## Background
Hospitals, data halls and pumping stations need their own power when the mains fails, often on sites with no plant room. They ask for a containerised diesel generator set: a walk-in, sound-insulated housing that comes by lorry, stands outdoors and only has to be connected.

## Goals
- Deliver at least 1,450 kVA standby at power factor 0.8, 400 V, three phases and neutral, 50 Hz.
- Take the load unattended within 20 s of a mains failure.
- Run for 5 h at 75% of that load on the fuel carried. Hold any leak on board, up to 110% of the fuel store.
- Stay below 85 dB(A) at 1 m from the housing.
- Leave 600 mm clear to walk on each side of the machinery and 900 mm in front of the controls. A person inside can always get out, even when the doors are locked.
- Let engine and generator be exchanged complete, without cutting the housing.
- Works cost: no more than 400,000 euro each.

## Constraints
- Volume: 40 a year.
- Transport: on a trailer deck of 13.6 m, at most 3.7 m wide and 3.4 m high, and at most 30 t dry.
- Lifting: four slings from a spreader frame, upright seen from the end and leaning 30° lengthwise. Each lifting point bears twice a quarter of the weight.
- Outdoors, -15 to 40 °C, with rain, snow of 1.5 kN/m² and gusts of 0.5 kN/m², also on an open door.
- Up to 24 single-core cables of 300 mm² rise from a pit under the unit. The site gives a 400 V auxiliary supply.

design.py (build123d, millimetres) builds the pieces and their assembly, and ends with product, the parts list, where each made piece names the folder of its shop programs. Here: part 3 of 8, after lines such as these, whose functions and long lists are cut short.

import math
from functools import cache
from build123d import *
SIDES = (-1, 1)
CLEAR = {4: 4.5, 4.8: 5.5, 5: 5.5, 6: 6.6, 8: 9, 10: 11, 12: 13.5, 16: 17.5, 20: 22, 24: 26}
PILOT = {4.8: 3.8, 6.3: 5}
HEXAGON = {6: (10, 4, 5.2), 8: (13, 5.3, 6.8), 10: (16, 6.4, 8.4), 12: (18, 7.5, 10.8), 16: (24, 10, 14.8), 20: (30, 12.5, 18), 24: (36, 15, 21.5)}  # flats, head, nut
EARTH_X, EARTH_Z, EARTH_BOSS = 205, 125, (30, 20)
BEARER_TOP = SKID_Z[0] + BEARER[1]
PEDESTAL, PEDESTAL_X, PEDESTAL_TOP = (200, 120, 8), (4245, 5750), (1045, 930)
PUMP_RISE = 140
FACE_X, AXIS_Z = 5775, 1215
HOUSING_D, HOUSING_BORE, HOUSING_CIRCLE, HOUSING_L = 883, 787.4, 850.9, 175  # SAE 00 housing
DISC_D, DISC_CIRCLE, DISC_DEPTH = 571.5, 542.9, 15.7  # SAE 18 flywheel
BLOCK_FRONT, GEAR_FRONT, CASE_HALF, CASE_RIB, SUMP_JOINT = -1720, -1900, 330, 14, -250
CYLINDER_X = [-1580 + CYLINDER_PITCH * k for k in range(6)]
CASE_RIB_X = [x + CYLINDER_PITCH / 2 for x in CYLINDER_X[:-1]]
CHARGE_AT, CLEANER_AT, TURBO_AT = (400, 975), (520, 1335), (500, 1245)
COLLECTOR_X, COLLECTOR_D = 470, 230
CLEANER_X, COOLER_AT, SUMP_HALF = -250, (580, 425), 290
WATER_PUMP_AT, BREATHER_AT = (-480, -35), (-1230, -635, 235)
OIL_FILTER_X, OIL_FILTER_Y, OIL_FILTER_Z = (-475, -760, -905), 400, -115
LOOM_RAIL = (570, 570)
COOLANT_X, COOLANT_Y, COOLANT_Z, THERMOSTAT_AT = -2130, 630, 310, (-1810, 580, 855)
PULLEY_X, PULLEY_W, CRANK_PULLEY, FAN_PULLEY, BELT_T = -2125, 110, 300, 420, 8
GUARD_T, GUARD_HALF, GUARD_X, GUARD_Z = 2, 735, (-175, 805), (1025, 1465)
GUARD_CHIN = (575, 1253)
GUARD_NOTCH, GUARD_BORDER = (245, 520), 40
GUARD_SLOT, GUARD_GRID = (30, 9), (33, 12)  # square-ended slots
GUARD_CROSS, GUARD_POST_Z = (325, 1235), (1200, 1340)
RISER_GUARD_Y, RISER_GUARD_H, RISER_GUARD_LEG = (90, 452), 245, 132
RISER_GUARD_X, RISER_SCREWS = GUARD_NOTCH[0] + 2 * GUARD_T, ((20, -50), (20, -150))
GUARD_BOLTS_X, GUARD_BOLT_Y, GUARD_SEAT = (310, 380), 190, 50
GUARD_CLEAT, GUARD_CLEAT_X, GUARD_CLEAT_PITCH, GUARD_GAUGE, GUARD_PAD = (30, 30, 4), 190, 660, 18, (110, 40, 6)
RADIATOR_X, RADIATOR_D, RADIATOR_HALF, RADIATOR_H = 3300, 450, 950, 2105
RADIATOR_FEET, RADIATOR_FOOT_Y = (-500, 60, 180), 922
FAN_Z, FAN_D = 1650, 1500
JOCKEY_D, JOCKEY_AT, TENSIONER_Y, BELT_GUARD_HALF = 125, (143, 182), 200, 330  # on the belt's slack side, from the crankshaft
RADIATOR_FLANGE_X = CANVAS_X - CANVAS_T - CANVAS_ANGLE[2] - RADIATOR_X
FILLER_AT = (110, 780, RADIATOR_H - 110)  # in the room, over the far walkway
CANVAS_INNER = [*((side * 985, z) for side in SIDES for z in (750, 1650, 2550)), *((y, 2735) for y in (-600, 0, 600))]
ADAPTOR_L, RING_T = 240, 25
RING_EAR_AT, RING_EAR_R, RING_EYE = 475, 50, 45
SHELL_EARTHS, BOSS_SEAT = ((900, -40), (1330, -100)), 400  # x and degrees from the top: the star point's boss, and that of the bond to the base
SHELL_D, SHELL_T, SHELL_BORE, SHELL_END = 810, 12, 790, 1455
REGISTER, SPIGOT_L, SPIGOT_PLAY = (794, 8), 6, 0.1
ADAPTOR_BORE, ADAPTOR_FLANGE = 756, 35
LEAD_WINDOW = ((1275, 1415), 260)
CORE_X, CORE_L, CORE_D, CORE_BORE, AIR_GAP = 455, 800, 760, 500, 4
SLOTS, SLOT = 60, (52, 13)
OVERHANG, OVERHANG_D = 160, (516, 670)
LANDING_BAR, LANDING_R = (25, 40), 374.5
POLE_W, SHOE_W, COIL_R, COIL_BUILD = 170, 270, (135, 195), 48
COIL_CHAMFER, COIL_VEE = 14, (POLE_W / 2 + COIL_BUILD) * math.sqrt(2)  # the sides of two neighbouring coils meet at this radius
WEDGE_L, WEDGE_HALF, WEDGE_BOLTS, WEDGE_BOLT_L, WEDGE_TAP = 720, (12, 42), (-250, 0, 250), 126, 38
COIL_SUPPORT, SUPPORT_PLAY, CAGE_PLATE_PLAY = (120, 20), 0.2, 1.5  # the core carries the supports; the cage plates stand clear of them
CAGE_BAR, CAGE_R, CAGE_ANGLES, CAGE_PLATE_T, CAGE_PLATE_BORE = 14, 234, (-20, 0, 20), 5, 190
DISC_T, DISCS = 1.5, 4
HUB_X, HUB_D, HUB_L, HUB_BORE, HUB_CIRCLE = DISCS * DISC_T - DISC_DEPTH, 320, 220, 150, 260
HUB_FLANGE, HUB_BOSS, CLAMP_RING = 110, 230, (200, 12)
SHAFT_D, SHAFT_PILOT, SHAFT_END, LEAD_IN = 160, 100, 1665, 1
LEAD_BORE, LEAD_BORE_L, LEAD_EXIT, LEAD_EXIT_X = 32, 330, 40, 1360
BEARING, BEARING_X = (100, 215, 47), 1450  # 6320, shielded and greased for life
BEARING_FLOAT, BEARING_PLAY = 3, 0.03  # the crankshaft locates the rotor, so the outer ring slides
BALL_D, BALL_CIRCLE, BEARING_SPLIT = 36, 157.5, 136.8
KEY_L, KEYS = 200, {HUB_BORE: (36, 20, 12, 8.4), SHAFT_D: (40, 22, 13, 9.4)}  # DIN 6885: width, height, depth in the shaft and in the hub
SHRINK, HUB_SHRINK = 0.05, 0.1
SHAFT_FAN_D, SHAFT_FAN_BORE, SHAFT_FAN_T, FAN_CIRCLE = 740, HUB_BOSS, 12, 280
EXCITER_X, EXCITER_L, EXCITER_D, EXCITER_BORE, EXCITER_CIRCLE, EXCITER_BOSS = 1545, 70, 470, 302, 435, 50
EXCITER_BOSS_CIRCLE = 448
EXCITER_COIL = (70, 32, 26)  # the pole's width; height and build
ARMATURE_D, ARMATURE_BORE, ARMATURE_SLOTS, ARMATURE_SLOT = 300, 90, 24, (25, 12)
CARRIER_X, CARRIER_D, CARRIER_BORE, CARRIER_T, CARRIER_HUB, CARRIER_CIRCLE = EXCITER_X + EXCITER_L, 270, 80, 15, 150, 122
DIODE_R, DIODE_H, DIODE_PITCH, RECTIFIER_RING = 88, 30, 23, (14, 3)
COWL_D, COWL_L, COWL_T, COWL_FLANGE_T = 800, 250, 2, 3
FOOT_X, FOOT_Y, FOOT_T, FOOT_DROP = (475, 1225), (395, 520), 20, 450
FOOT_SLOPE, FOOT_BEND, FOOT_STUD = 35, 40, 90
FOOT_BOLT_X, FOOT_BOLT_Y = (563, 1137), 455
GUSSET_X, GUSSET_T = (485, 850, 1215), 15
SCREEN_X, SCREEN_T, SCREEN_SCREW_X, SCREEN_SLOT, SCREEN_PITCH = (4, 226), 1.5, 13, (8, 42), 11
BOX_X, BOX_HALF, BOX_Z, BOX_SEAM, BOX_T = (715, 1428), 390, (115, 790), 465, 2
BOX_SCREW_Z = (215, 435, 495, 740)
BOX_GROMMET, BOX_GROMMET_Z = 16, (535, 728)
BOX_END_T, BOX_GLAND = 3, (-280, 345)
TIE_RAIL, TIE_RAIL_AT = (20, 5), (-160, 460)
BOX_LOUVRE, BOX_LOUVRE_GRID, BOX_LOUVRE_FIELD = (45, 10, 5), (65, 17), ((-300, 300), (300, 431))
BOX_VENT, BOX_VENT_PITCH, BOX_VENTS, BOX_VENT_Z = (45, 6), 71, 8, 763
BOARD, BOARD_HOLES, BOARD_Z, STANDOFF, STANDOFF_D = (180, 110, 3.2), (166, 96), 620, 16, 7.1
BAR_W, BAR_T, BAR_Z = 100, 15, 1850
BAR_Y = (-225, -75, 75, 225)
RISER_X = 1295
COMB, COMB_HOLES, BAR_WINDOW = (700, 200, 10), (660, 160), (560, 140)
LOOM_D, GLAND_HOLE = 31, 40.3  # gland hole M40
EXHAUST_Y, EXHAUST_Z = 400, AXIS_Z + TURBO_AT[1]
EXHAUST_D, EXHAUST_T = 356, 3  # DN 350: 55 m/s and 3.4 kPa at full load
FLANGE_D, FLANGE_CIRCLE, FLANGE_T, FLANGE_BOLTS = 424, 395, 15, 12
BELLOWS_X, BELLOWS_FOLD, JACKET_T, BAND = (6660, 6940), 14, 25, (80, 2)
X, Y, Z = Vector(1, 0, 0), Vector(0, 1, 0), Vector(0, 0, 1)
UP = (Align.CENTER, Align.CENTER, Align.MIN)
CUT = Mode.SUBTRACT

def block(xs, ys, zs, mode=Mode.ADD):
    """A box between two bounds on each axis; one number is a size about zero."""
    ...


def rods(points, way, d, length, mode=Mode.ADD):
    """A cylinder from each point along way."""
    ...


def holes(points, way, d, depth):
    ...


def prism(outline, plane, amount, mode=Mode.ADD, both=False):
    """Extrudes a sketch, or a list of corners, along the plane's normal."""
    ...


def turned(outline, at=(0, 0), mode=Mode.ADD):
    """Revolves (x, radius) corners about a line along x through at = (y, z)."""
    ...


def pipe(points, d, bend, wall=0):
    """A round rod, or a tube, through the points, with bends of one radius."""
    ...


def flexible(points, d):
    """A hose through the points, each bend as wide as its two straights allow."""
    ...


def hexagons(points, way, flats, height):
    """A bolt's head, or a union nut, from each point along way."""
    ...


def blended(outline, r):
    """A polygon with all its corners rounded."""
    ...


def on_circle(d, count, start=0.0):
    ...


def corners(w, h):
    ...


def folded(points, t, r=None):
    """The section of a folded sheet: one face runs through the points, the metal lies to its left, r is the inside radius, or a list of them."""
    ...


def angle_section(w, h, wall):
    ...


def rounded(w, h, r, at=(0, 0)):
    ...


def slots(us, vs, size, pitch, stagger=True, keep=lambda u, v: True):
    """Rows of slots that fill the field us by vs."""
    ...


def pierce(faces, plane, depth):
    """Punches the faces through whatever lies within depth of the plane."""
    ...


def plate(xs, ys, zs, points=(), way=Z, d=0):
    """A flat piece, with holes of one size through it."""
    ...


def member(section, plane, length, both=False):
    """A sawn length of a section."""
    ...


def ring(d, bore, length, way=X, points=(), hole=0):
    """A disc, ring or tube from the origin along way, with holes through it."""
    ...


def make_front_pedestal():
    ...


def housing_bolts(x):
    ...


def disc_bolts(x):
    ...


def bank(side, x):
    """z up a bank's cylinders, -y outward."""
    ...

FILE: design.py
@cache
def make_oil_coolers():
    y, z = COOLER_AT
    with BuildPart() as part:
        rods([(-1525, y, z)], X, 180, 1250)
        for x, t in ((-300, 25), (-900, 40), (-1525, 25)):
            with BuildSketch(Plane.YZ.offset(x)):
                with Locations((y, z)):
                    RegularPolygon(112, 6, rotation=30)
                    with PolarLocations(104, 6, 30):
                        Circle(15)
            extrude(amount=t)
        hexagons([(-275, y + u, z + v) for u, v in on_circle(208, 6, 30)], X, 16, 8)
        pipe([(-1525, y, z), (-1800, y, z), (COOLANT_X, COOLANT_Y, z), (COOLANT_X, COOLANT_Y, COOLANT_Z)], 100, 70)
        rods([(-1690, y, z)], X, 140, 120)
        prism(rounded(100, 160, 12, (y + 20, z + 115)), Plane.YZ.offset(-1690), 120)  # the sensors' junction box
        pipe([(-1570, *LOOM_RAIL), (-315, *LOOM_RAIL), (-315, LOOM_RAIL[0], z)], 10, 12)  # the loom's rail
        for x in CASE_RIB_X[1::3]:  # oil elbows on the crankcase
            pipe([(x, y - 25, z), (x, y - 25, 255), (x, CASE_HALF + CASE_RIB, 255)], 76, 45)
            rods([(x, y - 25, z)], -Z, 104, 115)
            prism(rounded(130, 80, 30, (x, 255)), Plane.XZ.offset(-CASE_HALF - CASE_RIB), -16)
        mirror(about=Plane.XZ)
        rods([Vector(BREATHER_AT) + (-90, 25, -90)], Z, 120, 230)  # the breather's oil trap
        rods([BREATHER_AT], -X, 52, 90)
    return part.part


def filter_head():
    with BuildPart() as part:
        prism(rounded(OIL_FILTER_X[0] - OIL_FILTER_X[-1] + 150, 140, 50, ((OIL_FILTER_X[0] + OIL_FILTER_X[-1]) / 2, OIL_FILTER_Z)), Plane.XZ.offset(-CASE_HALF), CASE_HALF + 15 - OIL_FILTER_Y)
        rods([(x, OIL_FILTER_Y, OIL_FILTER_Z) for x in OIL_FILTER_X], -Y, 126, 20)
        pipe([(-420, 358, -150), (-365, 375, -150), (-365, 375, 15), (-365, CASE_HALF, 15)], 50, 35)
        prism(rounded(76, 76, 20, (-365, 375)), Plane.XY.offset(-75), 30)
    return part.part


@cache
def make_spin_on_filters():
    seats = [(x, OIL_FILTER_Y, OIL_FILTER_Z) for x in OIL_FILTER_X]
    with BuildPart() as part:
        rods(seats, Y, 118, 195)
        fillet(part.edges().group_by(Axis.Y)[-1], 14)
        rods(seats, Y, 122, 14)
        mirror(about=Plane.XZ)
    return part.part


@cache
def make_water_pump():
    y, z = WATER_PUMP_AT
    volute = [(y + u, z + v) for u, v in ((-45, 235), (80, 160), (130, 60), (130, -140), (-25, -145), (-115, -25), (-108, 140))]
    with BuildPart() as part:
        prism(blended(volute, 60), Plane.YZ.offset(-1240), 100)
        fillet([e for face in part.faces().filter_by(Axis.X) for e in face.edges()], 15)
        turned([(-1480, 0), (-1480, 95), (-1300, 95), (-1290, 115), (-1240, 115), (-1140, 85), (-1118, 72), (-1110, 50), (-1110, 0)], (y, z))
        with Locations(Location((-1105, y, z), (55, 0, 0))):
            Box(16, 52, 52)
        hexagons([(-1140, y + u, z + v) for u, v in ((-80, 40), (-85, -20), (-15, -115), (55, -112), (-75, 125))], X, 19, 10)
        flexible([(-1190, y - 45, z + 170), (-1090, y - 35, z + 175), (-1045, y + 70, z + 110), (-1035, y + 85, z - 40), (-1035, y + 85, z - 100)], 90)  # delivery to the jacket
        prism(rounded(100, 110, 20, (-1035, z - 140)), Plane.XZ.offset(CASE_HALF), 115)
        block((-1480, -1330), (y, -CASE_HALF - CASE_RIB), (z - 60, z + 60))
    return part.part


def thermostat_housing():
    x, y = THERMOSTAT_AT[:2]
    with BuildPart() as part:
        prism(rounded(130, 220, 30, (x, 100)), Plane.XY.offset(630), 150)
        fillet(part.edges().group_by(Axis.Z)[-1], 20)
        rods([(x, 0, 730)], Y, 76, y)
        rods([THERMOSTAT_AT], -Z, 116, 170)
        rods([THERMOSTAT_AT, (x, y, 690)], -Z, 136, 16)
    return part.part


@cache
def make_charge_pipes():
    (y, z), (ty, tz) = CHARGE_AT, TURBO_AT
    with BuildPart() as part:
        pipe([(BLOCK_FRONT, y, z), (-190, y, z), (-190, 270, z)], 190, 110)
        pipe([(-190, 285, z), (-190, 150, z), (-60, 200, tz - 110), (-20, ty - 40, tz - 80)], 130, 75)  # from the compressor's scroll
        block((-150, -60), (y, y + 90), (745, 835))  # the elbow's stay
        block((-150, -138), (y - 45, y + 10), (760, z - 40))
        for x in (BLOCK_FRONT, -490):
            rods([(x, y, z)], X, 230, 28)
            hexagons([(x + 28, y + u, z + v) for u, v in on_circle(212, 8, 22.5)], X, 13, 8)
        turned([(CLEANER_X, 0), (CLEANER_X, 90), (-110, 90), (-95, 120), (60, 120), (60, 150), (75, 150), (84, 60), (130, 60), (130, 0)], (ty, tz))  # compressor
        with Locations(Plane((-20, ty, tz), z_dir=X)):
            Torus(110, 70)
        for x in CYLINDER_X:  # inlet branches to the heads
            with Locations(bank(1, x) * Pos(0, 170, 720)):
                Box(110, 70, 290, align=UP)
        mirror(about=Plane.XZ)
    return part.part


@cache
def make_air_cleaner():
    with BuildPart() as part:
        turned([(-490, 0), (-490, 200), (-470, 262), (-470, 275), (-440, 275), (-440, 255), (-250, 255), (-240, 263), (-230, 255), (-130, 255), (-120, 263), (-110, 255), (-25, 255), (0, 230), (0, 0)])
        turned([(0, 90), (0, 96), (40, 96), (40, 90)], (0, -math.dist(CLEANER_AT, TURBO_AT)))  # outlet sleeve
        with Locations(*(Rot(a, 0, 0) * Pos(-420, 264, 0) for a in (35, 145, 200, 340))):
            Box(90, 24, 24)  # lid clips
    return part.part


@cache
def make_exhaust_manifold():
    (y, z), outlet = TURBO_AT, BELLOWS_X[0] - FACE_X
    with BuildPart() as part:
        rods([(-1650, 62, 795)], X, 110, 1540)
        rods([(-110, 0, 800)], Y, 124, 345)
        for at in (185, 290):
            pipe([(-110, at, 805), (175, at, 880), (175, at + 40, z - 130)], 100, 90)
        block((118, 232), (165, y), (z - 150, z - 70))
        turned([(130, 0), (130, 125), (160, 165), (240, 165), (275, 128), (275, 0)], (y, z))  # turbine
        pipe([(275, y, z), (COLLECTOR_X, y, z), (COLLECTOR_X, 0, z)], COLLECTOR_D, 150)
        mirror(about=Plane.XZ)
        turned([(440, 0), (440, 100), (560, EXHAUST_D / 2), (outlet - FLANGE_T, EXHAUST_D / 2), (outlet - FLANGE_T, FLANGE_D / 2), (outlet, FLANGE_D / 2), (outlet, EXHAUST_D / 2 - 6), (640, EXHAUST_D / 2 - 6), (640, 0)], (EXHAUST_Y, z))
        holes([(outlet, EXHAUST_Y + u, z + v) for _, u, v in flange_bolts(0)], -X, 12, FLANGE_T)
        for x in CYLINDER_X[::5]:
            block((x - 40, x + 40), 130, (500, 770))
    return part.part


@cache
def make_turbo_bracket():
    top, z = GUARD_Z[0], TURBO_AT[1]
    with BuildPart() as seat:
        prism(rounded(165, 235, 45), Plane.XY, -GUARD_SEAT)
        fillet(seat.edges().group_by(Axis.Z)[0], 22)
    with BuildPart() as part:
        with BuildSketch(Plane.YZ.offset(-HOUSING_L)) as bridge:
            Polygon((-290, 400), (-200, 400), (-110, 520), (110, 520), (200, 400), (290, 400), (290, 500), (235, 550), (235, 730), (-235, 730), (-235, 550), (-290, 500), align=None)
            fillet(bridge.vertices(), 25)
        extrude(amount=HOUSING_L)
        block((-40, 0), 500, (715, 765))
        for height, start, end, width in ((540, 0, 110, 160), (770, 0, 125, 160), (top - 25, 110, 420, 170)):  # the neck leans back under the guard
            with BuildSketch(Plane.XY.offset(height)):
                add(rounded(end - start, width, 20, ((start + end) / 2, 0)))
        loft(ruled=True)
        prism([(-60, 910), (60, 910), (165, top - GUARD_SEAT), (-165, top - GUARD_SEAT)], Plane.YZ.offset(280), 25)
        add([seat.part.moved(Pos(sum(GUARD_BOLTS_X) / 2, side * 128, top)) for side in SIDES])
        hexagons([(100, y, height) for y in (-45, 45) for height in (585, 700)], X, 27, 32)
        hexagons([(0, side * 135, height) for side in SIDES for height in (570, 680)], X, 24, 12)
        holes([(x, side * GUARD_BOLT_Y, top) for x in GUARD_BOLTS_X for side in SIDES], -Z, CLEAR[10], GUARD_SEAT)
        prism([(120, top - 30), (220, top - 30), (220, top + 40), (500, top + 40), (500, top + 85), (120, top + 85)], Plane.XZ, 60, both=True)  # over the guard's floor, it carries the collector
        block((COLLECTOR_X - 30, COLLECTOR_X + 45), (-440, 170), (top + 50, top + 85))
        for y in (-170, 130):
            rods([(COLLECTOR_X, y, z)], Y, COLLECTOR_D + 70, 40)
        holes([(COLLECTOR_X, -170, z)], Y, COLLECTOR_D, 340)
        saddle = Plane(Vector(COLLECTOR_X, -390, z) + (X - Z).normalized() * (COLLECTOR_D / 2 + 1), Y, X - Z)
        prism(rounded(220, 170, 70, (0, -15)), saddle, 25)
        rods([saddle.from_local_coords((u, v - 15, 25)) for u, v in corners(120, 80)], saddle.z_dir, 24, 12)
    return part.part


@cache
def make_turbo_oil_pipes():
    x, y, inlet, top = -110, 392, 101, TURBO_AT[1] - 70
    with BuildPart() as part:
        prism(rounded(60, 50, 10, (y, 325)), Plane.YZ.offset(-HOUSING_L), 90)
        rods([(x, y, 340)], Z, 36, 130)
        hexagons([(x, y, z) for z in (350, 440)], Z, 46, 28)
        hexagons([(x, y + 15, 400)], Y, 36, 22)
        prism(rounded(32, 170, 10, (inlet, 435)), Plane.XY.offset(top), 10, both=True)  # on the turbocharger's bearing housing
        flexible([(inlet, 450, top), (78, 440, 760), (-55, 466, 605), (x, y + 85, 400), (x, y, 400)], 30)  # drains
        flexible([(inlet, 412, top), (70, 402, 760), (x, y, 570), (x, y, 460)], 30)
        flexible([(inlet, 375, top), (45, 362, 820), (35, 318, 640), (-60, 335, 500), (-HOUSING_L, 335, 500)], 20)  # feed
        hexagons([(-HOUSING_L, 335, 500)], X, 30, 25)
        mirror(about=Plane.XZ)
    return part.part


@cache
def make_breather_hose():
    with BuildPart() as part:
        flexible([BREATHER_AT, Vector(BREATHER_AT) + X * 110, (-1060, -735, -60), (-950, -705, -270), (-480, -570, -320), (-390, -565, -420), (-390, -565, -600)], 46)
    return part.part


@cache
def make_starter():
    with BuildPart() as part:
        turned([(0, 0), (0, 75), (-16, 75), (-16, 58), (-110, 58), (-130, 70), (-370, 70), (-370, 73), (-420, 73), (-430, 63), (-430, 0)], (90, 0))
        rods([(-60, 190, 0)], -X, 76, 200)  # solenoid
        block((-100, -30), (90, 200), 50)
        block((-120, 0), (0, 90), 120)
        rods([(-260, 190, 0), (-430, 90, 0)], -X, 12, 28)
    return part.part


@cache
def make_fuel_filter():
    with BuildPart() as part:
        rods([(side * 62, 72, -20) for side in SIDES], -Z, 108, 160)
        fillet(part.edges().group_by(Axis.Z)[0], 14)
        prism(rounded(260, 130, 30, (0, 65)), Plane.XY.offset(-20), 50)
        hexagons([(side * 62, 72, 30) for side in SIDES], Z, 19, 10)  # bleed screws
    return part.part


@cache
def make_charging_alternator():
    with BuildPart() as part:
        turned([(0, 0), (0, 80), (14, 80), (14, 60), (40, 85), (95, 85), (95, 80), (135, 80), (135, 85), (180, 85), (200, 65), (200, 0)])  # driven from the gear case
        with Locations(*(Rot(30 * k, 0, 0) * Pos(190, 0, 70) for k in range(12))):
            Box(50, 12, 40, mode=CUT)
    return part.part


@cache
def make_jacket_heater():
    with BuildPart() as part:
        rods([(0, 60, 0)], X, 90, 380)
        block((60, 320), (0, 60), 50)
        block((380, 450), (10, 110), 100)
    return part.part


@cache
def make_drain_pump():
    with BuildPart() as part:
        block(130, (-10, 0), 50)
        rods([(0, -10, 0)], -Y, 76, 65)
        rods([(0, -45, -60)], Z, 32, 120)
        hexagons([(0, -45, 60)], Z, 36, 12)  # outlet cap
        rods([(0, -75, 0)], -Y, 20, 25)
        block(16, (-110, -100), (-150, 14))
        holes([(side * 52, 0, 0) for side in SIDES], -Y, CLEAR[8], 10)
    return part.part


@cache
def make_pump_pedestal():
    with BuildPart() as part:
        add(make_front_pedestal())
        holes([(side * 52, 0, PUMP_RISE) for side in SIDES], -Y, 8, PEDESTAL[1])
    return part.part


# ---------------------------------------------------------------- turbocharger guard


def guard_outline():
    (front, rear), (low, high), (chin_x, chin_z) = GUARD_X, GUARD_Z, GUARD_CHIN
    return [(front, low), (chin_x, low), (rear, chin_z), (rear, high), (front, high)]


def riser_screws(side):
    return [(RISER_GUARD_X + x, side * (RISER_GUARD_Y[1] + y), GUARD_Z[0]) for x, y in RISER_SCREWS]


def guard_wrap(window):
    """The half on +y: floor, chin and back from one slotted sheet, with a flange under the top."""
    (front, rear), (low, high), (chin_x, chin_z) = GUARD_X, GUARD_Z, GUARD_CHIN
    edge, across = GUARD_BORDER, (GUARD_BORDER, GUARD_HALF - GUARD_BORDER)
    chin, gap = Vector(rear - chin_x, 0, chin_z - low), FLANGE_D / 2 + 8
    beside = lambda u, v: not window or abs(u - EXHAUST_Y) > gap + edge
    off_notch = lambda u, v: u > GUARD_NOTCH[1] + edge or v > GUARD_NOTCH[0] + edge
    with BuildPart() as part:
        prism(folded([*guard_outline()[:3], (rear, high - GUARD_T), (rear - edge, high - GUARD_T)], GUARD_T), Plane.XZ.offset(-1), 1 - GUARD_HALF)
        block((front, GUARD_NOTCH[0]), (0, GUARD_NOTCH[1]), (low, low + GUARD_T), CUT)
        holes([(x, GUARD_BOLT_Y, low) for x in GUARD_BOLTS_X], Z, CLEAR[10], GUARD_T)
        holes(riser_screws(1), Z, PILOT[4.8], GUARD_T)
        if window:
            block((chin_x - 10, rear), (EXHAUST_Y - gap, EXHAUST_Y + gap), (low, TURBO_AT[1] + gap), CUT)
        pierce(slots(across, (edge, chin.length - edge), GUARD_SLOT, GUARD_GRID, keep=beside), Plane((chin_x, 0, low), Y, Y.cross(chin)), 3)
        pierce(slots(across, (chin_z + 25, high - 25), GUARD_SLOT, GUARD_GRID, keep=beside), Plane.YZ.offset(rear), 3)
        pierce(slots((270, across[1]), (front + edge, chin_x - 25), GUARD_SLOT, GUARD_GRID, keep=off_notch), Plane((0, 0, low), Y, -Z), 3)
    return part.part


@cache
def make_left_turbo_guard():
    return guard_wrap(True)


@cache
def make_right_turbo_guard():
    return guard_wrap(False).mirror(Plane.XZ)


@cache
def make_guard_top():
    return plate((GUARD_X[0], GUARD_X[1] - GUARD_T), 2 * GUARD_HALF, (-GUARD_T, 0))  # welded on


def guard_bolts():
    cleats = [(GUARD_CLEAT_X + x, 0, sum(GUARD_Z) / 2 + z) for x, z in corners(GUARD_CLEAT_PITCH, GUARD_Z[1] - GUARD_Z[0] - 2 * (GUARD_T + GUARD_GAUGE))]
    return cleats + [(GUARD_CROSS[0], 0, z) for z in GUARD_POST_Z]


@cache
def make_guard_side():
    (front, rear), (low, high), edge = GUARD_X, GUARD_Z, GUARD_BORDER
    over_chin = lambda u, v: u - GUARD_CHIN[0] < v - low - 2 * edge
    with BuildPart() as part:
        prism(guard_outline(), Plane.XZ, GUARD_T / 2, both=True)
        lengths, heights = ([(start + edge, rib - 14), (rib + 14, end - edge)] for start, rib, end in zip((front, low), GUARD_CROSS, (rear, high)))
        pierce([slot for us in lengths for vs in heights for slot in slots(us, vs, GUARD_SLOT, GUARD_GRID, keep=over_chin)], Plane.XZ, 3)
        holes([Vector(p) - Y * GUARD_T for p in guard_bolts()], Y, CLEAR[8], 2 * GUARD_T)
    return part.part


def guard_angle(length, bolts):
    with BuildPart() as part:
        prism(angle_section(*GUARD_CLEAT), Plane.YZ, length / 2, both=True)
        holes([(x, 0, GUARD_GAUGE) for x in bolts], Y, 8, GUARD_CLEAT[2])
    return part.part


@cache
def make_guard_cleat():
    return guard_angle(GUARD_CLEAT_PITCH + 40, [side * GUARD_CLEAT_PITCH / 2 for side in SIDES])


@cache
def make_guard_post():
    return guard_angle(GUARD_Z[1] - GUARD_Z[0] - 2 * (GUARD_T + GUARD_CLEAT[1]), [z - sum(GUARD_Z) / 2 for z in GUARD_POST_Z])


@cache
def make_guard_pad():
    return plate(*GUARD_PAD[:2], (0, GUARD_PAD[2]), [(x - sum(GUARD_BOLTS_X) / 2, 0, 0) for x in GUARD_BOLTS_X], Z, 10)


@cache
def make_riser_guard():
    w, half = RISER_GUARD_Y[1] - RISER_GUARD_Y[0], RISER_GUARD_H / 2
    with BuildPart() as part:
        prism(folded([(0, -w), (0, 0), (-RISER_GUARD_LEG, 0)], GUARD_T), Plane.XY, half - 2 * GUARD_T, both=True)
        prism(folded([(32, half), (-GUARD_T, half), (-GUARD_T, -half), (32, -half)], GUARD_T), Plane.XZ.offset(10), 180)
        holes([(*p, -half) for p in RISER_SCREWS], Z, CLEAR[4.8], RISER_GUARD_H)
        pierce(slots((30 - w, -30), (30 - half, half - 30), GUARD_SLOT, GUARD_GRID), Plane.YZ, 3)
        pierce(slots((15 - RISER_GUARD_LEG, -20), (30 - half, half - 30), GUARD_SLOT, GUARD_GRID), Plane.XZ, 3)
    return part.part


# ---------------------------------------------------------------- radiator, bought with its fan, guards and pipes


def radiator_bolts():
    return [(x, side * RADIATOR_FOOT_Y, 20) for x in RADIATOR_FEET for side in SIDES]


@cache
def make_radiator():
    hub, flange = FAN_Z - BEARER_TOP, RADIATOR_FLANGE_X
    with BuildPart() as part:
        block((-RADIATOR_D, 0), 2 * RADIATOR_HALF, (0, RADIATOR_H))
        block((flange, flange + 4), 2 * (RADIATOR_HALF + 60), (20, RADIATOR_H + 60))
        for side in SIDES:
            block((RADIATOR_FEET[0] - 40, RADIATOR_FEET[-1] + 40), (side * (RADIATOR_HALF - 70), side * RADIATOR_HALF), (0, 20))
            block((0, 25), (side * (RADIATOR_HALF - 60), side * RADIATOR_HALF), (20, RADIATOR_H))
            rods([(25, side * (RADIATOR_HALF - 30), z) for z in range(150, RADIATOR_H, 300)], X, 24, 10)
        pipe([(0, *FILLER_AT[1:]), FILLER_AT, (*FILLER_AT[:2], RADIATOR_H - 20)], 64, 50)  # filler neck
        rods([(*FILLER_AT[:2], RADIATOR_H)], -Z, 90, 20)  # pressure cap
        rods([(0, FILLER_AT[1] - 100, FILLER_AT[2])], X, 44, 14)  # sight glass
        rods([(0, -800, 70)], X, 30, 30)  # drain valve, and its cap
        hexagons([(30, -800, 70)], X, 36, 15)
        block((-200, -4), 2 * RADIATOR_HALF - 120, (190, RADIATOR_H - 190), CUT)  # plenum
        pierce(slots((70 - RADIATOR_HALF, RADIATOR_HALF - 70), (200, RADIATOR_H - 200), (22, RADIATOR_H - 400), (36, RADIATOR_H)), Plane.YZ.offset(-325), 126)  # core
        rods([(0, 0, hub)], X, FAN_D + 40, 180)
        holes([(-4, 0, hub)], X, FAN_D + 30, 184)
        holes(radiator_bolts(), -Z, CLEAR[20], 20)
        holes([(flange, y, z - BEARER_TOP) for y, z in CANVAS_INNER], X, 6, 4)
    return part.part

@cache
def make_fan_guard():
    with BuildPart() as part:
        block((0, 250), 1740, 1600)
        block((0, 3), 1778, 1650)  # flange, bolted to the plenum
        hexagons([(3, 200 * k, side * 813) for k in range(-4, 5) for side in SIDES], X, *HEXAGON[8][:2])
        block((0, 247), 1734, 1594, CUT)
        for low, high, half in ((-640, -50, 850), (50, 440, 850), (470, 770, 500)):
            pierce(slots((-half, half), (low, high), (11, high - low), (20, 1000)), Plane.YZ.offset(250), 4)
        block((250, 285), 1740, 70)
        prism(rounded(120, 140, 12, (-805, 135)), Plane.YZ.offset(249), 60)  # the level switch's junction box
        rods([(190, 0, 0)], X, 160, 150)
        holes([(190, 0, 0)], X, 70.1, 150)
        for side in SIDES:  # belt guard
            block((250, 560), (side * (BELT_GUARD_HALF - 3), side * BELT_GUARD_HALF), (-690, 250))
        block((250, 560), 2 * BELT_GUARD_HALF, (247, 250))
    return part.part


@cache
def make_fan():
    pulley = FACE_X + PULLEY_X - RADIATOR_X
    with BuildPart() as part:
        turned([(50, 0), (50, 210), (140, 210), (140, 60), (189.8, 60), (189.8, 35), (340.2, 35), (340.2, 60), (pulley, 60), (pulley, FAN_PULLEY / 2), (pulley + PULLEY_W, FAN_PULLEY / 2), (pulley + PULLEY_W, 0)])
        for k in range(8):
            prism([(-70, 190), (70, 190), (125, 420), (95, FAN_D / 2 - 8), (-95, FAN_D / 2 - 8), (-125, 420)], Plane(Rot(45 * k, 0, 0) * Pos(95, 0, 0) * Rot(0, 60, 0)), 4, both=True)
    return part.part


@cache
def make_belt_tensioner():
    """A sprung arm on the fan's cross bar; it swings back 80 for fitting the belt."""
    pivot, axle = Vector(TENSIONER_Y, 0), Vector(JOCKEY_AT) - Y * (FAN_Z - AXIS_Z)
    pulley = FACE_X + PULLEY_X - RADIATOR_X
    with BuildPart() as part:
        rods([(285, pivot.X, pivot.Y)], X, 70, 35)  # spring case
        with BuildSketch(Plane.YZ.offset(320)):
            SlotCenterPoint((pivot + axle) / 2, axle, 60)
        extrude(amount=20)
        turned([(340, 0), (340, 24), (pulley - 0.2, 24), (pulley - 0.2, 17.5), (pulley + PULLEY_W + 0.2, 17.5), (pulley + PULLEY_W + 0.2, 24), (pulley + PULLEY_W + 8, 24), (pulley + PULLEY_W + 8, 0)], (axle.X, axle.Y))
    return part.part


@cache
def make_jockey_pulley():
    return ring(JOCKEY_D, 35.1, PULLEY_W)


def belt_loop(extra):
    """Round the crank pulley, behind the jockey and round the fan pulley, so far out from the belt's inner face."""
    wheels = [(Vector(0, 0), CRANK_PULLEY / 2 + extra), (Vector(JOCKEY_AT), extra - BELT_T - JOCKEY_D / 2), (Vector(0, FAN_Z - AXIS_Z), FAN_PULLEY / 2 + extra)]
    spans = []
    for (a, r), (b, s) in zip(wheels, wheels[1:] + wheels[:1]):
        out = (b - a).normalized().rotate(Axis.Z, -math.degrees(math.acos((r - s) / (b - a).length)))
        spans.append(Edge.make_line(a + out * r, b + out * s))
    return Face(Wire(spans + [Edge.make_tangent_arc(a @ 1, a % 1, b @ 0) for a, b in zip(spans, spans[1:] + spans[:1])]))


@cache
def make_fan_belt():
    with BuildPart() as part:
        prism(belt_loop(BELT_T), Plane.YZ, PULLEY_W - 10)
        prism(belt_loop(0), Plane.YZ, PULLEY_W - 10, CUT)
    return part.part


@cache
def make_radiator_pipes():
    back, hot, (y, z) = RADIATOR_X - FACE_X, THERMOSTAT_AT[1], CHARGE_AT
    with BuildPart() as part:
        pipe([(BLOCK_FRONT, y, z), (-2000, y, z), (-2120, y, 1350), (back, y, 1350)], 150, 130)  # charge air
        pipe([THERMOSTAT_AT, (*THERMOSTAT_AT[:2], 1000), (-2080, hot, 1380), (back, hot, 1380)], 76, 100)  # hot coolant
        pipe([(COOLANT_X, COOLANT_Y, COOLANT_Z), (COOLANT_X, COOLANT_Y, -500), (back, COOLANT_Y, -500)], 100, 110)  # cooled coolant
        for start, way, d in (((back, y, 1350), X, 150), ((back, hot, 1380), X, 76), (THERMOSTAT_AT, Z, 76), ((COOLANT_X, COOLANT_Y, COOLANT_Z), -Z, 100), ((back, COOLANT_Y, -500), X, 100)):  # hose sleeves and their clips
            rods([start], way, d + 12, 100)
            rods([Vector(start) + way * along for along in (12, 72)], way, d + 18, 16)
        mirror(about=Plane.XZ)
    return part.part


# ---------------------------------------------------------------- alternator


@cache
def stator_barrel():
    (start, end), half = LEAD_WINDOW
    with BuildPart() as part:
        add(ring(SHELL_D, SHELL_D - 2 * SHELL_T, SHELL_END - ADAPTOR_L))
        rise = math.sqrt((SHELL_D / 2 - SHELL_T) ** 2 - half**2)
        prism([(0, 0), (2 * half, 2 * rise), (-2 * half, 2 * rise)], Plane.YZ.offset(start - ADAPTOR_L), end - start, CUT)
    return part.part


def shell_earths():
    """Seat and axis of each earth boss, from the shell's front end."""
    return [(X * (x - ADAPTOR_L) + way * BOSS_SEAT, way) for x, lean in SHELL_EARTHS for way in [Z.rotate(Axis.X, lean)]]


@cache
def make_stator_shell():
    with BuildPart() as part:
        add(stator_barrel())
        holes([(0, 0, 0)], X, SHELL_BORE, SHELL_END - ADAPTOR_L)  # bored after welding, in line with the registers
        holes([(x, 0, 0) for x in (0, SHELL_END - ADAPTOR_L - REGISTER[1])], X, *REGISTER)
        for at, way in shell_earths():
            holes([at], way, EARTH_BOSS[0] + 0.2, SHELL_T)
    return part.part


def shell_ring(ears, bolts, hole):
    """A flange of the shell, with a lifting eye at each (y, z) of ears."""
    with BuildPart() as part:
        with BuildSketch(Plane.YZ) as outline:
            Circle(HOUSING_D / 2)
            with Locations(*ears):
                Circle(RING_EAR_R)
            fillet([v for v in outline.vertices() if abs(math.hypot(v.X, v.Y) - HOUSING_D / 2) < 0.01 and any(math.dist((v.X, v.Y), ear) < RING_EAR_R + 1 for ear in ears)], 20)
        extrude(amount=RING_T)
        holes([(0, 0, 0)], X, SHELL_D + 0.4, RING_T)
        holes([(0, *ear) for ear in ears], X, RING_EYE, RING_T)
        holes(bolts, X, hole, RING_T)
    return part.part


@cache
def make_front_ring():
    return shell_ring([(0, RING_EAR_AT)], housing_bolts(0), CLEAR[12])


@cache
def make_rear_ring():
    return shell_ring([(side * RING_EAR_AT, 0) for side in SIDES], housing_bolts(0)[::2], 12)


def foot_face():
    """(y, z) of the foot's upper face: its outer edge, its fold, and where it runs up against the shell."""
    knee, edge = (Vector(y, FOOT_T - FOOT_DROP) for y in FOOT_Y)
    way = (-X).rotate(Axis.Z, -FOOT_SLOPE)
    nearest = knee - way * knee.dot(way)
    return [edge, knee, nearest - way * math.sqrt((SHELL_D / 2) ** 2 - nearest.length**2)]


@cache
def make_alternator_foot():
    with BuildPart() as part:
        prism(folded(foot_face(), FOOT_T, FOOT_BEND), Plane.YZ, (FOOT_X[1] - FOOT_X[0]) / 2, both=True)
        holes([(x - sum(FOOT_X) / 2, FOOT_BOLT_Y, -FOOT_DROP) for x in FOOT_BOLT_X], Z, CLEAR[24], FOOT_T)
    return part.part


@cache
def make_foot_gusset():
    edge, knee, toe = foot_face()
    with BuildPart() as part:
        with BuildSketch(Plane.YZ) as outline:
            Polygon(knee, edge - X * 5, (edge.X - 5, -225), (360, -160), toe + (toe - knee) / 2, align=None)
            fillet([outline.vertices().sort_by_distance(corner)[0] for corner in (knee, (edge.X, -225))], FOOT_BEND)
            Circle(SHELL_D / 2, mode=CUT)
        extrude(amount=GUSSET_T / 2, both=True)
    return part.part


@cache
def make_foot_stud():
    return ring(24, 0, FOOT_STUD, -Z)


def landing_face():
    """(x, radius) to which the bars are turned on the core, with a lead-in."""
    r = (SHELL_BORE - SPIGOT_PLAY) / 2
    return [(0, r - 2), (10, r), (CORE_L, r)]


@cache
def make_landing_bar():
    with BuildPart() as part:
        block((0, CORE_L), (0, LANDING_BAR[0]), LANDING_BAR[1])
        turned([(0, 0), *landing_face(), (CORE_L, 0)], (-LANDING_R, 0), Mode.INTERSECT)
    return part.part


def slot_ring(radius, count, size):
    with BuildSketch() as sketch:
        with PolarLocations(radius, count):
            Rectangle(*size)
    return sketch.sketch


def stator_slots():
    return slot_ring(CORE_BORE / 2 + 8 + SLOT[0] / 2, SLOTS, SLOT)


@cache
def make_stator_core():
    with BuildPart() as part:
        with BuildSketch(Plane.YZ):
            Circle(CORE_D / 2)
            Circle(CORE_BORE / 2, mode=CUT)
            add(stator_slots(), mode=CUT)
            add(slot_ring(CORE_BORE / 2, SLOTS, (20, 4)), mode=CUT)  # slot mouths
            add(slot_ring(LANDING_R + LANDING_BAR[0] / 2, 6, LANDING_BAR), mode=CUT)
        extrude(amount=CORE_L)
    return part.part


def lead_foot(y):
    """The height at which a riser ends in the winding's overhang."""
    return round(math.sqrt((sum(OVERHANG_D) / 4) ** 2 - y**2))


def riser_y(y):
    return y + math.copysign(BAR_T, y)


@cache
def make_stator_winding():
    inner, outer = (d / 2 for d in OVERHANG_D)
    with BuildPart() as part:
        prism(stator_slots(), Plane.YZ.offset(-20), CORE_L + 40)
        for start, way in ((0, -1), (CORE_L, 1)):
            turned([(start + way * x, r) for x, r in ((20, inner - 1), (20, outer - 15), (35, outer), (OVERHANG - 15, outer), (OVERHANG, outer - 15), (OVERHANG, inner + 15), (OVERHANG - 15, inner - 1))])
        for y in map(riser_y, BAR_Y):
            block((RISER_X - CORE_X, RISER_X - CORE_X + BAR_W), (y - BAR_T / 2, y + BAR_T / 2), (lead_foot(y), outer), CUT)
    return part.part


def keyway(bore, length):
    width, *_, depth = KEYS[bore]
    block((0, length), width, (0, bore / 2 + depth), CUT)


def shaft_outline():
    """(x, radius) from the drive end; each seat has a lead-in at the end from which it is entered."""
    hub, core, armature, carrier = (d / 2 for d in (HUB_BORE + HUB_SHRINK, SHAFT_D + SHRINK, ARMATURE_BORE + SHRINK, CARRIER_BORE - SPIGOT_PLAY / 2))
    steps = [(-DISC_DEPTH, (SHAFT_PILOT - SPIGOT_PLAY) / 2), (HUB_X, hub), (HUB_X + HUB_L, 90), (CORE_X, core), (CORE_X + CORE_L, 75), (BEARING_X - 60, 60),
             (BEARING_X, BEARING[0] / 2 + 0.01), (BEARING_X + BEARING[2] + LEAD_IN, 48), (EXCITER_X, armature), (CARRIER_X - LEAD_IN, carrier), (SHAFT_END, 0)]
    points = []
    for (x, r), (_, before) in zip(steps, [steps[-1], *steps]):
        points += [(x, before), (x, r - LEAD_IN), (x + LEAD_IN, r)] if r > before else [(x - LEAD_IN, before), (x, before - LEAD_IN), (x, r)]
    return points


@cache
def make_rotor_shaft():
    with BuildPart() as part:
        turned(shaft_outline())
        for x, d in key_places():
            with Locations((x, 0, d / 2 - KEYS[d][2])):
                add(make_shaft_key(d), mode=CUT)
        holes([(SHAFT_END, 0, 0)], -X, LEAD_BORE, LEAD_BORE_L)  # the field leads pass under the bearing
        holes([(LEAD_EXIT_X, 0, 0)], Y + Z, LEAD_EXIT, SHAFT_D)
    return part.part


def key_places():
    return ((HUB_X + HUB_L / 2, HUB_BORE), (CORE_X + 15 + KEY_L / 2, SHAFT_D))


@cache
def make_shaft_key(d):
    with BuildPart() as part:
        with BuildSketch():
            SlotOverall(KEY_L, KEYS[d][0])
        extrude(amount=KEYS[d][1])
    return part.part


def cage_bars():
    return [p for angle in CAGE_ANGLES for p in on_circle(2 * CAGE_R, 4, angle)]


def rotor_sheet(bore, pole_w=POLE_W, play=SUPPORT_PLAY):
    radius = CORE_BORE / 2 - AIR_GAP
    with BuildSketch() as sketch:
        Circle(COIL_R[0])
        add(slot_ring(radius / 2, 4, (radius, pole_w)))
        add(slot_ring(COIL_R[1] + 30, 4, (60, SHOE_W)))
        Circle(radius, mode=Mode.INTERSECT)
        Circle(bore / 2, mode=CUT)
        add(slot_ring(COIL_R[1] + COIL_SUPPORT[1] / 2, 4, [size + play for size in COIL_SUPPORT[::-1]]), mode=CUT)
        with Locations(*cage_bars()):
            Circle(CAGE_BAR / 2 + 0.1, mode=CUT)
    return sketch.sketch


def rotor_stack(bore):
    with BuildPart() as part:
        prism(rotor_sheet(bore), Plane.YZ, CORE_L)
        keyway(SHAFT_D, CORE_L)
    return part.part


@cache
def make_cage_plate():
    """It joins the damper bars of all four poles at one end of the core."""
    return member(rotor_sheet(CAGE_PLATE_BORE, POLE_W - 16, CAGE_PLATE_PLAY), Plane.YZ, CAGE_PLATE_T)


@cache
def make_cage_bar():
    return ring(CAGE_BAR, 0, CORE_L + 2 * CAGE_PLATE_T)


@cache
def make_coil_support():
    """It passes through a pole shoe and stands out over the coil's end turns."""
    return plate(CORE_L + 2 * (COIL_BUILD + 6), COIL_SUPPORT[0], (0, COIL_SUPPORT[1]))


def between_poles(radius, shifts=(0,)):
    """Places about the rotor core's middle, z pointing outward."""
    return [Rot(45 + 90 * k, 0, 0) * Pos(CORE_L / 2 + shift, 0, radius) for k in range(4) for shift in shifts]


def wedge_bolts(radius):
    return between_poles(radius, WEDGE_BOLTS)


@cache
def make_rotor_core():
    with BuildPart() as part:
        add(rotor_stack(SHAFT_D))
        with Locations(*wedge_bolts(COIL_R[0])):
            Hole(16 / 2, WEDGE_TAP)
    return part.part


def pole_coil(length, width, height, build):
    with BuildPart() as part:
        with BuildSketch():
            RectangleRounded(length + 2 * build + 12, width + 2 * build, build + 6)
            RectangleRounded(length + 12, width, 6, mode=CUT)
        extrude(amount=height)
    return part.part


@cache
def make_field_coil():
    with BuildPart() as part:
        add(pole_coil(CORE_L, POLE_W, COIL_R[1] - COIL_R[0], COIL_BUILD))
        chamfer(part.faces().sort_by(Axis.Z)[0].outer_wire().edges(), COIL_CHAMFER)  # the outer layers step back from the wedges' bolts
    return part.part


def wedge_section():
    low, high = WEDGE_HALF
    return [(-low, low), (low, low), (high, high), (-high, high)]


@cache
def make_coil_wedge():
    """It holds the sides of two field coils against their centrifugal force."""
    with BuildPart() as part:
        prism(wedge_section(), Plane.YZ, WEDGE_L / 2, both=True)
        holes([(x, 0, 0) for x in WEDGE_BOLTS], Z, CLEAR[16], WEDGE_HALF[1])
    return part.part


def hub_bolts(x):
    return [(x, *p) for p in on_circle(HUB_CIRCLE, 8, 22.5)]


def fan_bolts(x):
    return [(x, *p) for p in on_circle(FAN_CIRCLE, 4, 45)]


def hub_faces():
    """The turned outside and bore, as (x, radius)."""
    rim, boss, bore = HUB_D / 2, (HUB_BOSS - SPIGOT_PLAY) / 2, HUB_BORE / 2
    return ([(0, rim - LEAD_IN), (LEAD_IN, rim), (HUB_FLANGE, rim), (HUB_FLANGE, boss), (HUB_L - LEAD_IN, boss), (HUB_L, boss - LEAD_IN)],
            [(0, bore + LEAD_IN), (LEAD_IN, bore), (HUB_L - LEAD_IN, bore), (HUB_L, bore + LEAD_IN)])


@cache
def make_coupling_hub():
    outside, bore = hub_faces()
    with BuildPart() as part:
        turned(outside + bore[::-1])
        keyway(HUB_BORE, HUB_L)
        holes(hub_bolts(0), X, 24, 52)
        holes(fan_bolts(HUB_FLANGE), -X, 12, 26)
    return part.part


@cache
def make_disc_clamp_ring():
    return ring(HUB_D, *CLAMP_RING, X, hub_bolts(0), CLEAR[24])


@cache
def make_coupling_disc():
    with BuildPart() as part:
        add(ring(DISC_D - 0.1, SHAFT_PILOT, DISC_T, X, disc_bolts(0), 17))  # SAE 18 disc
        holes(hub_bolts(0), X, 24.5, DISC_T)
    return part.part


@cache
def shaft_fan_body():
    with BuildPart() as part:
        add(ring(SHAFT_FAN_D, SHAFT_FAN_BORE, SHAFT_FAN_T))
        with BuildSketch(Plane.YZ.offset(SHAFT_FAN_T)):
            add(slot_ring(SHAFT_FAN_D / 2 - 86, 12, (160, 12)))
        extrude(amount=88, taper=1.5)
        fillet(part.edges().filter_by(GeomType.LINE).filter_by_position(Axis.X, SHAFT_FAN_T - 1, SHAFT_FAN_T + 1), 4)
    return part.part


@cache
def make_shaft_fan():
    with BuildPart() as part:
        add(shaft_fan_body())
        holes(fan_bolts(0), X, CLEAR[12], SHAFT_FAN_T)
    return part.part


def adaptor_faces():
    """The turned outlines of the two flanges, as (x, radius)."""
    rim, bore, front, rear = HOUSING_D / 2, ADAPTOR_BORE / 2, (HOUSING_BORE - SPIGOT_PLAY) / 2, (REGISTER[0] - SPIGOT_PLAY) / 2
    return ([(-SPIGOT_L, bore), (-SPIGOT_L, front), (0, front), (0, rim), (RING_T, rim)],  # SAE 00 adaptor
            [(ADAPTOR_L - ADAPTOR_FLANGE, rim), (ADAPTOR_L, rim), (ADAPTOR_L, rear), (ADAPTOR_L + SPIGOT_L, rear), (ADAPTOR_L + SPIGOT_L, bore)])


@cache
def adaptor_body():
    (front, rear), (start, end) = adaptor_faces(), (RING_T, ADAPTOR_L - ADAPTOR_FLANGE)
    with BuildPart() as part:
        turned([*front, (start, ADAPTOR_BORE / 2)])
        turned([*rear, (end, ADAPTOR_BORE / 2)])
        prism(slot_ring(410, 8, (50, 36)), Plane.YZ.offset(start), end - start)
        fillet([e for e in part.edges().filter_by(GeomType.LINE) if round(e.center().X) in (start, end)], 5)
    return part.part


@cache
def make_adaptor():
    with BuildPart() as part:
        add(adaptor_body())
        holes(housing_bolts(0), X, CLEAR[12], RING_T)
        holes(housing_bolts(ADAPTOR_L), -X, 12, ADAPTOR_FLANGE)
        for side in SIDES:
            holes([(SCREEN_SCREW_X, 0, side * HOUSING_D / 2)], -Z * side, 6, 16)
    return part.part


def screen_bolts():
    return [(x, side * (HOUSING_D / 2 + 16), 0) for x in (SCREEN_X[0] + 30, SCREEN_X[1] - 30) for side in SIDES]


@cache
def make_fan_screen():
    r, t, width, lean = HOUSING_D / 2, SCREEN_T, SCREEN_X[1] - SCREEN_X[0], math.radians(1)
    foot = r / math.cos(lean)  # the rolled band runs out straight to its flanges
    with BuildPart() as part:
        prism(folded([(-r - 28, 0), (-foot, 0), (0, r / math.sin(lean)), (foot, 0), (r + 28, 0)], t, [t, r, t]), Plane.YZ, width)
        with Locations(*(Rot(a, 0, 0) * Pos(width / 2 + SCREEN_PITCH * k, 0, r) for a in range(-78, 79, 6) for k in range(-8, 9))):
            Box(*SCREEN_SLOT, 20, mode=CUT)
        holes([(x - SCREEN_X[0], y, 0) for x, y, _ in screen_bolts()] + [(SCREEN_SCREW_X - SCREEN_X[0], 0, r - 1)], Z, CLEAR[6], 10)
    return part.part


def exciter_bolts(x):
    return [(x, *p) for p in on_circle(EXCITER_CIRCLE, 4, 45)]


def carrier_bolts(x):
    return [(x, *p) for p in on_circle(CARRIER_CIRCLE, 3, 30)]


def end_shield_faces():
    """The turned outlines of the bearing's housing and of the rim, as (x, radius)."""
    rim, spigot, seat, lip = HOUSING_D / 2, (REGISTER[0] - SPIGOT_PLAY) / 2, (BEARING[1] + BEARING_PLAY) / 2, BEARING_X + BEARING[2] + BEARING_FLOAT - SHELL_END
    return ([(lip + 14, 48.5), (lip + 2, 48.5), (lip + 2, seat - 10), (lip, seat - 10), (lip, seat), (-10, seat), (-12, seat + LEAD_IN), (-12, 135)],
            [(-SPIGOT_L, spigot - 14), (-SPIGOT_L, spigot), (0, spigot), (0, rim), (RING_T, rim), (RING_T, COWL_D / 2 - 5)])


@cache
def end_shield_body():
    housing, rim = end_shield_faces()
    with BuildPart() as part:
        turned([*housing, (0, 145), (0, rim[0][1] - 6), *rim, (RING_T, 145), (housing[0][0], 130)])
        with BuildSketch(Plane.YZ.offset(RING_T)):
            with Locations(*on_circle(EXCITER_BOSS_CIRCLE, 4, 45)):
                Circle(EXCITER_BOSS / 2)
        extrude(amount=EXCITER_X + SPIGOT_L - SHELL_END - RING_T, taper=2)
        fillet([e for e in part.edges().filter_by(GeomType.CIRCLE) if round(e.center().X) == RING_T and e.radius < 150], 6)
        holes([(0, *p) for p in on_circle(615, 12, 0)], X, 125, RING_T)  # air inlets
    return part.part


@cache
def make_end_shield():
    with BuildPart() as part:
        add(end_shield_body())
        holes(housing_bolts(0)[::2], X, CLEAR[12], RING_T)
        holes([(EXCITER_X - SHELL_END, 0, 0)], X, EXCITER_D + SPIGOT_PLAY, SPIGOT_L)  # this register centres the exciter on the bearing
        holes(exciter_bolts(EXCITER_X - SHELL_END), -X, 10, 28)
    return part.part


def ball_row(play, mode):
    """The balls and their cage as one ring."""
    rods([(0, 0, (BEARING[2] - BALL_D - play) / 2)], Z, BALL_CIRCLE + BALL_D + play, BALL_D + play, mode)


@cache
def make_bearing_inner_ring():
    with BuildPart() as part:
        rods([(0, 0, 0)], Z, BEARING_SPLIT, BEARING[2])
        ball_row(0, Mode.ADD)
        holes([(0, 0, 0)], Z, BEARING[0], BEARING[2])
    return part.part


@cache
def make_bearing_outer_ring():
    with BuildPart() as part:
        add(ring(BEARING[1], BEARING_SPLIT + 0.1, BEARING[2], Z))
        ball_row(0.1, CUT)
    return part.part


@cache
def make_exciter_core():
    with BuildPart() as part:
        with BuildSketch(Plane.YZ):
            Circle(EXCITER_D / 2)
            Circle(200, mode=CUT)
            add(slot_ring(175, 8, (70, EXCITER_COIL[0])))
            Circle(EXCITER_BORE / 2, mode=CUT)
        extrude(amount=EXCITER_L)
        holes(exciter_bolts(0), X, CLEAR[10], EXCITER_L)
    return part.part


@cache
def make_exciter_coil():
    return pole_coil(EXCITER_L, *EXCITER_COIL)


def armature_slots():
    return slot_ring(ARMATURE_D / 2 - 4 - ARMATURE_SLOT[0] / 2, ARMATURE_SLOTS, ARMATURE_SLOT)


@cache
def make_armature_core(bore=ARMATURE_BORE):
    with BuildPart() as part:
        with BuildSketch(Plane.YZ):
            Circle(ARMATURE_D / 2)
            Circle(bore / 2, mode=CUT)
            add(armature_slots(), mode=CUT)
            add(slot_ring(ARMATURE_D / 2, ARMATURE_SLOTS, (12, 3)), mode=CUT)
        extrude(amount=EXCITER_L)
        holes(carrier_bolts(0), X, CLEAR[8], EXCITER_L)
    return part.part


@cache
def make_armature_winding():
    outer = ARMATURE_D / 2 - 3
    with BuildPart() as part:
        prism(armature_slots(), Plane.YZ.offset(-5), EXCITER_L + 10)
        for start in (-25, EXCITER_L + 5):
            turned([(start, outer - 30), (start, outer), (start + 20, outer), (start + 20, outer - 30)])
    return part.part


def diode_places():
    """On the carrier's back, x pointing outward."""
    return [Rot(120 * k, 0, 0) * Plane((SHAFT_END - CARRIER_X, 0, DIODE_R), Z, X).location for k in range(3)]


def diode_terminals():
    """Anode, cathode and the phase outside them."""
    return [(DIODE_PITCH * k, 0, DIODE_H) for k in (-1, 0, 1)]


@cache
def make_diode_carrier():
    with BuildPart() as part:
        bore, back = CARRIER_BORE / 2, SHAFT_END - CARRIER_X
        turned([(LEAD_IN, bore), (0, bore + LEAD_IN), (0, CARRIER_HUB / 2), (back - CARRIER_T, CARRIER_HUB / 2), (back - CARRIER_T, CARRIER_D / 2), (back, CARRIER_D / 2), (back, bore)])
        holes([(place * Pos(side * 40, 0, 0)).position for place in diode_places() for side in SIDES], -X, 6, CARRIER_T)  # sink 34
        holes(carrier_bolts(0), X, 8, 26)  # it is bolted to the armature; the shaft only centres it
    return part.part


@cache
def make_diode_module():
    with BuildPart() as part:
        block(94, 34, (0, 6))
        block(66, 34, (0, 27))
        rods(diode_terminals(), -Z, 12, 3)
        holes(diode_terminals(), -Z, 5, 12)
        holes([(side * 40, 0, 0) for side in SIDES], Z, 6.4, 6)
    return part.part


def rectifier_ring(radius):
    width, t = RECTIFIER_RING
    return ring(2 * radius + width, 2 * radius - width, t, X, [(0, *p) for p in on_circle(2 * radius, 3, 90)], CLEAR[5])


@cache
def make_minus_ring():
    return rectifier_ring(DIODE_R - DIODE_PITCH)


@cache
def make_plus_ring():
    return rectifier_ring(DIODE_R)


@cache
def make_surge_suppressor():
    with BuildPart() as part:
        rods([(0, 0, 2)], Z, 34, 7)
        for side in SIDES:
            block((side * 7, side * 17), 8, (0, 2))
    return part.part


@cache
def make_cowl_flange():
    return ring(HOUSING_D, COWL_D + 0.4, COWL_FLANGE_T, X, housing_bolts(0)[::2], CLEAR[12])


@cache
def make_cowl_band():
    return ring(COWL_D, COWL_D - 2 * COWL_T, COWL_L)


@cache
def make_cowl_grille():
    r = COWL_D / 2
    with BuildPart() as part:
        rods([(0, 0, 0)], X, COWL_D, COWL_T)
        pierce(slots((-r, r), (-r, r), (100, 11), (110, 20), False, lambda u, v: math.hypot(abs(u) + 50, abs(v) + 6) < r - 12), Plane.YZ, 3)
    return part.part


def comb_bolts(x, z):
    return [(x, y, z + v) for y, v in corners(*COMB_HOLES)]


def terminal_box_end():
    """On x = 0, with its flanges toward +x; it sits astride the shell."""
    (low, top), t = BOX_Z, BOX_END_T
    with BuildPart() as part:
        prism(folded([(30, BOX_HALF), (0, BOX_HALF), (0, -BOX_HALF), (30, -BOX_HALF)], t), Plane.XY.offset(low + 15), top - low - 15 - 2 * t)
        prism(folded([(30, top), (0, top), (0, low)], t), Plane.XZ, BOX_HALF - 2 * t, both=True)
        holes([(0, 0, 0)], X, SHELL_D, t)
        holes([(18, -BOX_HALF, z) for z in BOX_SCREW_Z], Y, 6, 2 * BOX_HALF)
        holes([(18, side * 250, top) for side in SIDES], -Z, 6, t)
    return part.part


@cache
def make_terminal_box_front():
    with BuildPart() as part:
        add(terminal_box_end())
        holes([(0, y, BOARD_Z + z) for y, z in corners(*BOARD_HOLES)], X, STANDOFF_D, BOX_END_T)
        holes([(0, *BOX_GLAND)], X, GLAND_HOLE, BOX_END_T)
    return part.part


@cache
def make_terminal_box_rear():
    with BuildPart() as part:
        add(terminal_box_end())
        prism(rounded(*BAR_WINDOW, 10, (0, BAR_Z - AXIS_Z)), Plane.YZ, BOX_END_T, CUT)
        holes(comb_bolts(0, BAR_Z - AXIS_Z), X, 5, BOX_END_T)
    return part.part


@cache
def make_tie_rail():
    return plate((0, BOX_X[1] - BOX_X[0] - 2 * BOX_END_T), TIE_RAIL[0], (-TIE_RAIL[1], 0))


def box_screws(heights):
    return [(side * ((BOX_X[1] - BOX_X[0]) / 2 - 18), 0, z) for side in SIDES for z in heights]


@cache
def make_plain_box_panel():
    with BuildPart() as part:
        add(plate(BOX_X[1] - BOX_X[0], (-BOX_T, 0), (BOX_SEAM + 0.5, BOX_Z[1] - 4), box_screws(BOX_SCREW_Z[2:]), Y, CLEAR[6]))
        with BuildSketch(Plane.XZ), Locations((0, BOX_VENT_Z)), GridLocations(BOX_VENT_PITCH, 0, BOX_VENTS, 1):  # vents under the lid's rim
            SlotOverall(*BOX_VENT)
        extrude(amount=BOX_T, mode=CUT)
    return part.part


@cache
def make_terminal_box_panel():
    with BuildPart() as part:
        add(make_plain_box_panel())
        holes([(0, 0, z) for z in BOX_GROMMET_Z], -Y, BOX_GROMMET, BOX_T)
    return part.part


def box_louvres():
    return [face.center() for face in slots(*BOX_LOUVRE_FIELD, BOX_LOUVRE[:2], BOX_LOUVRE_GRID)]
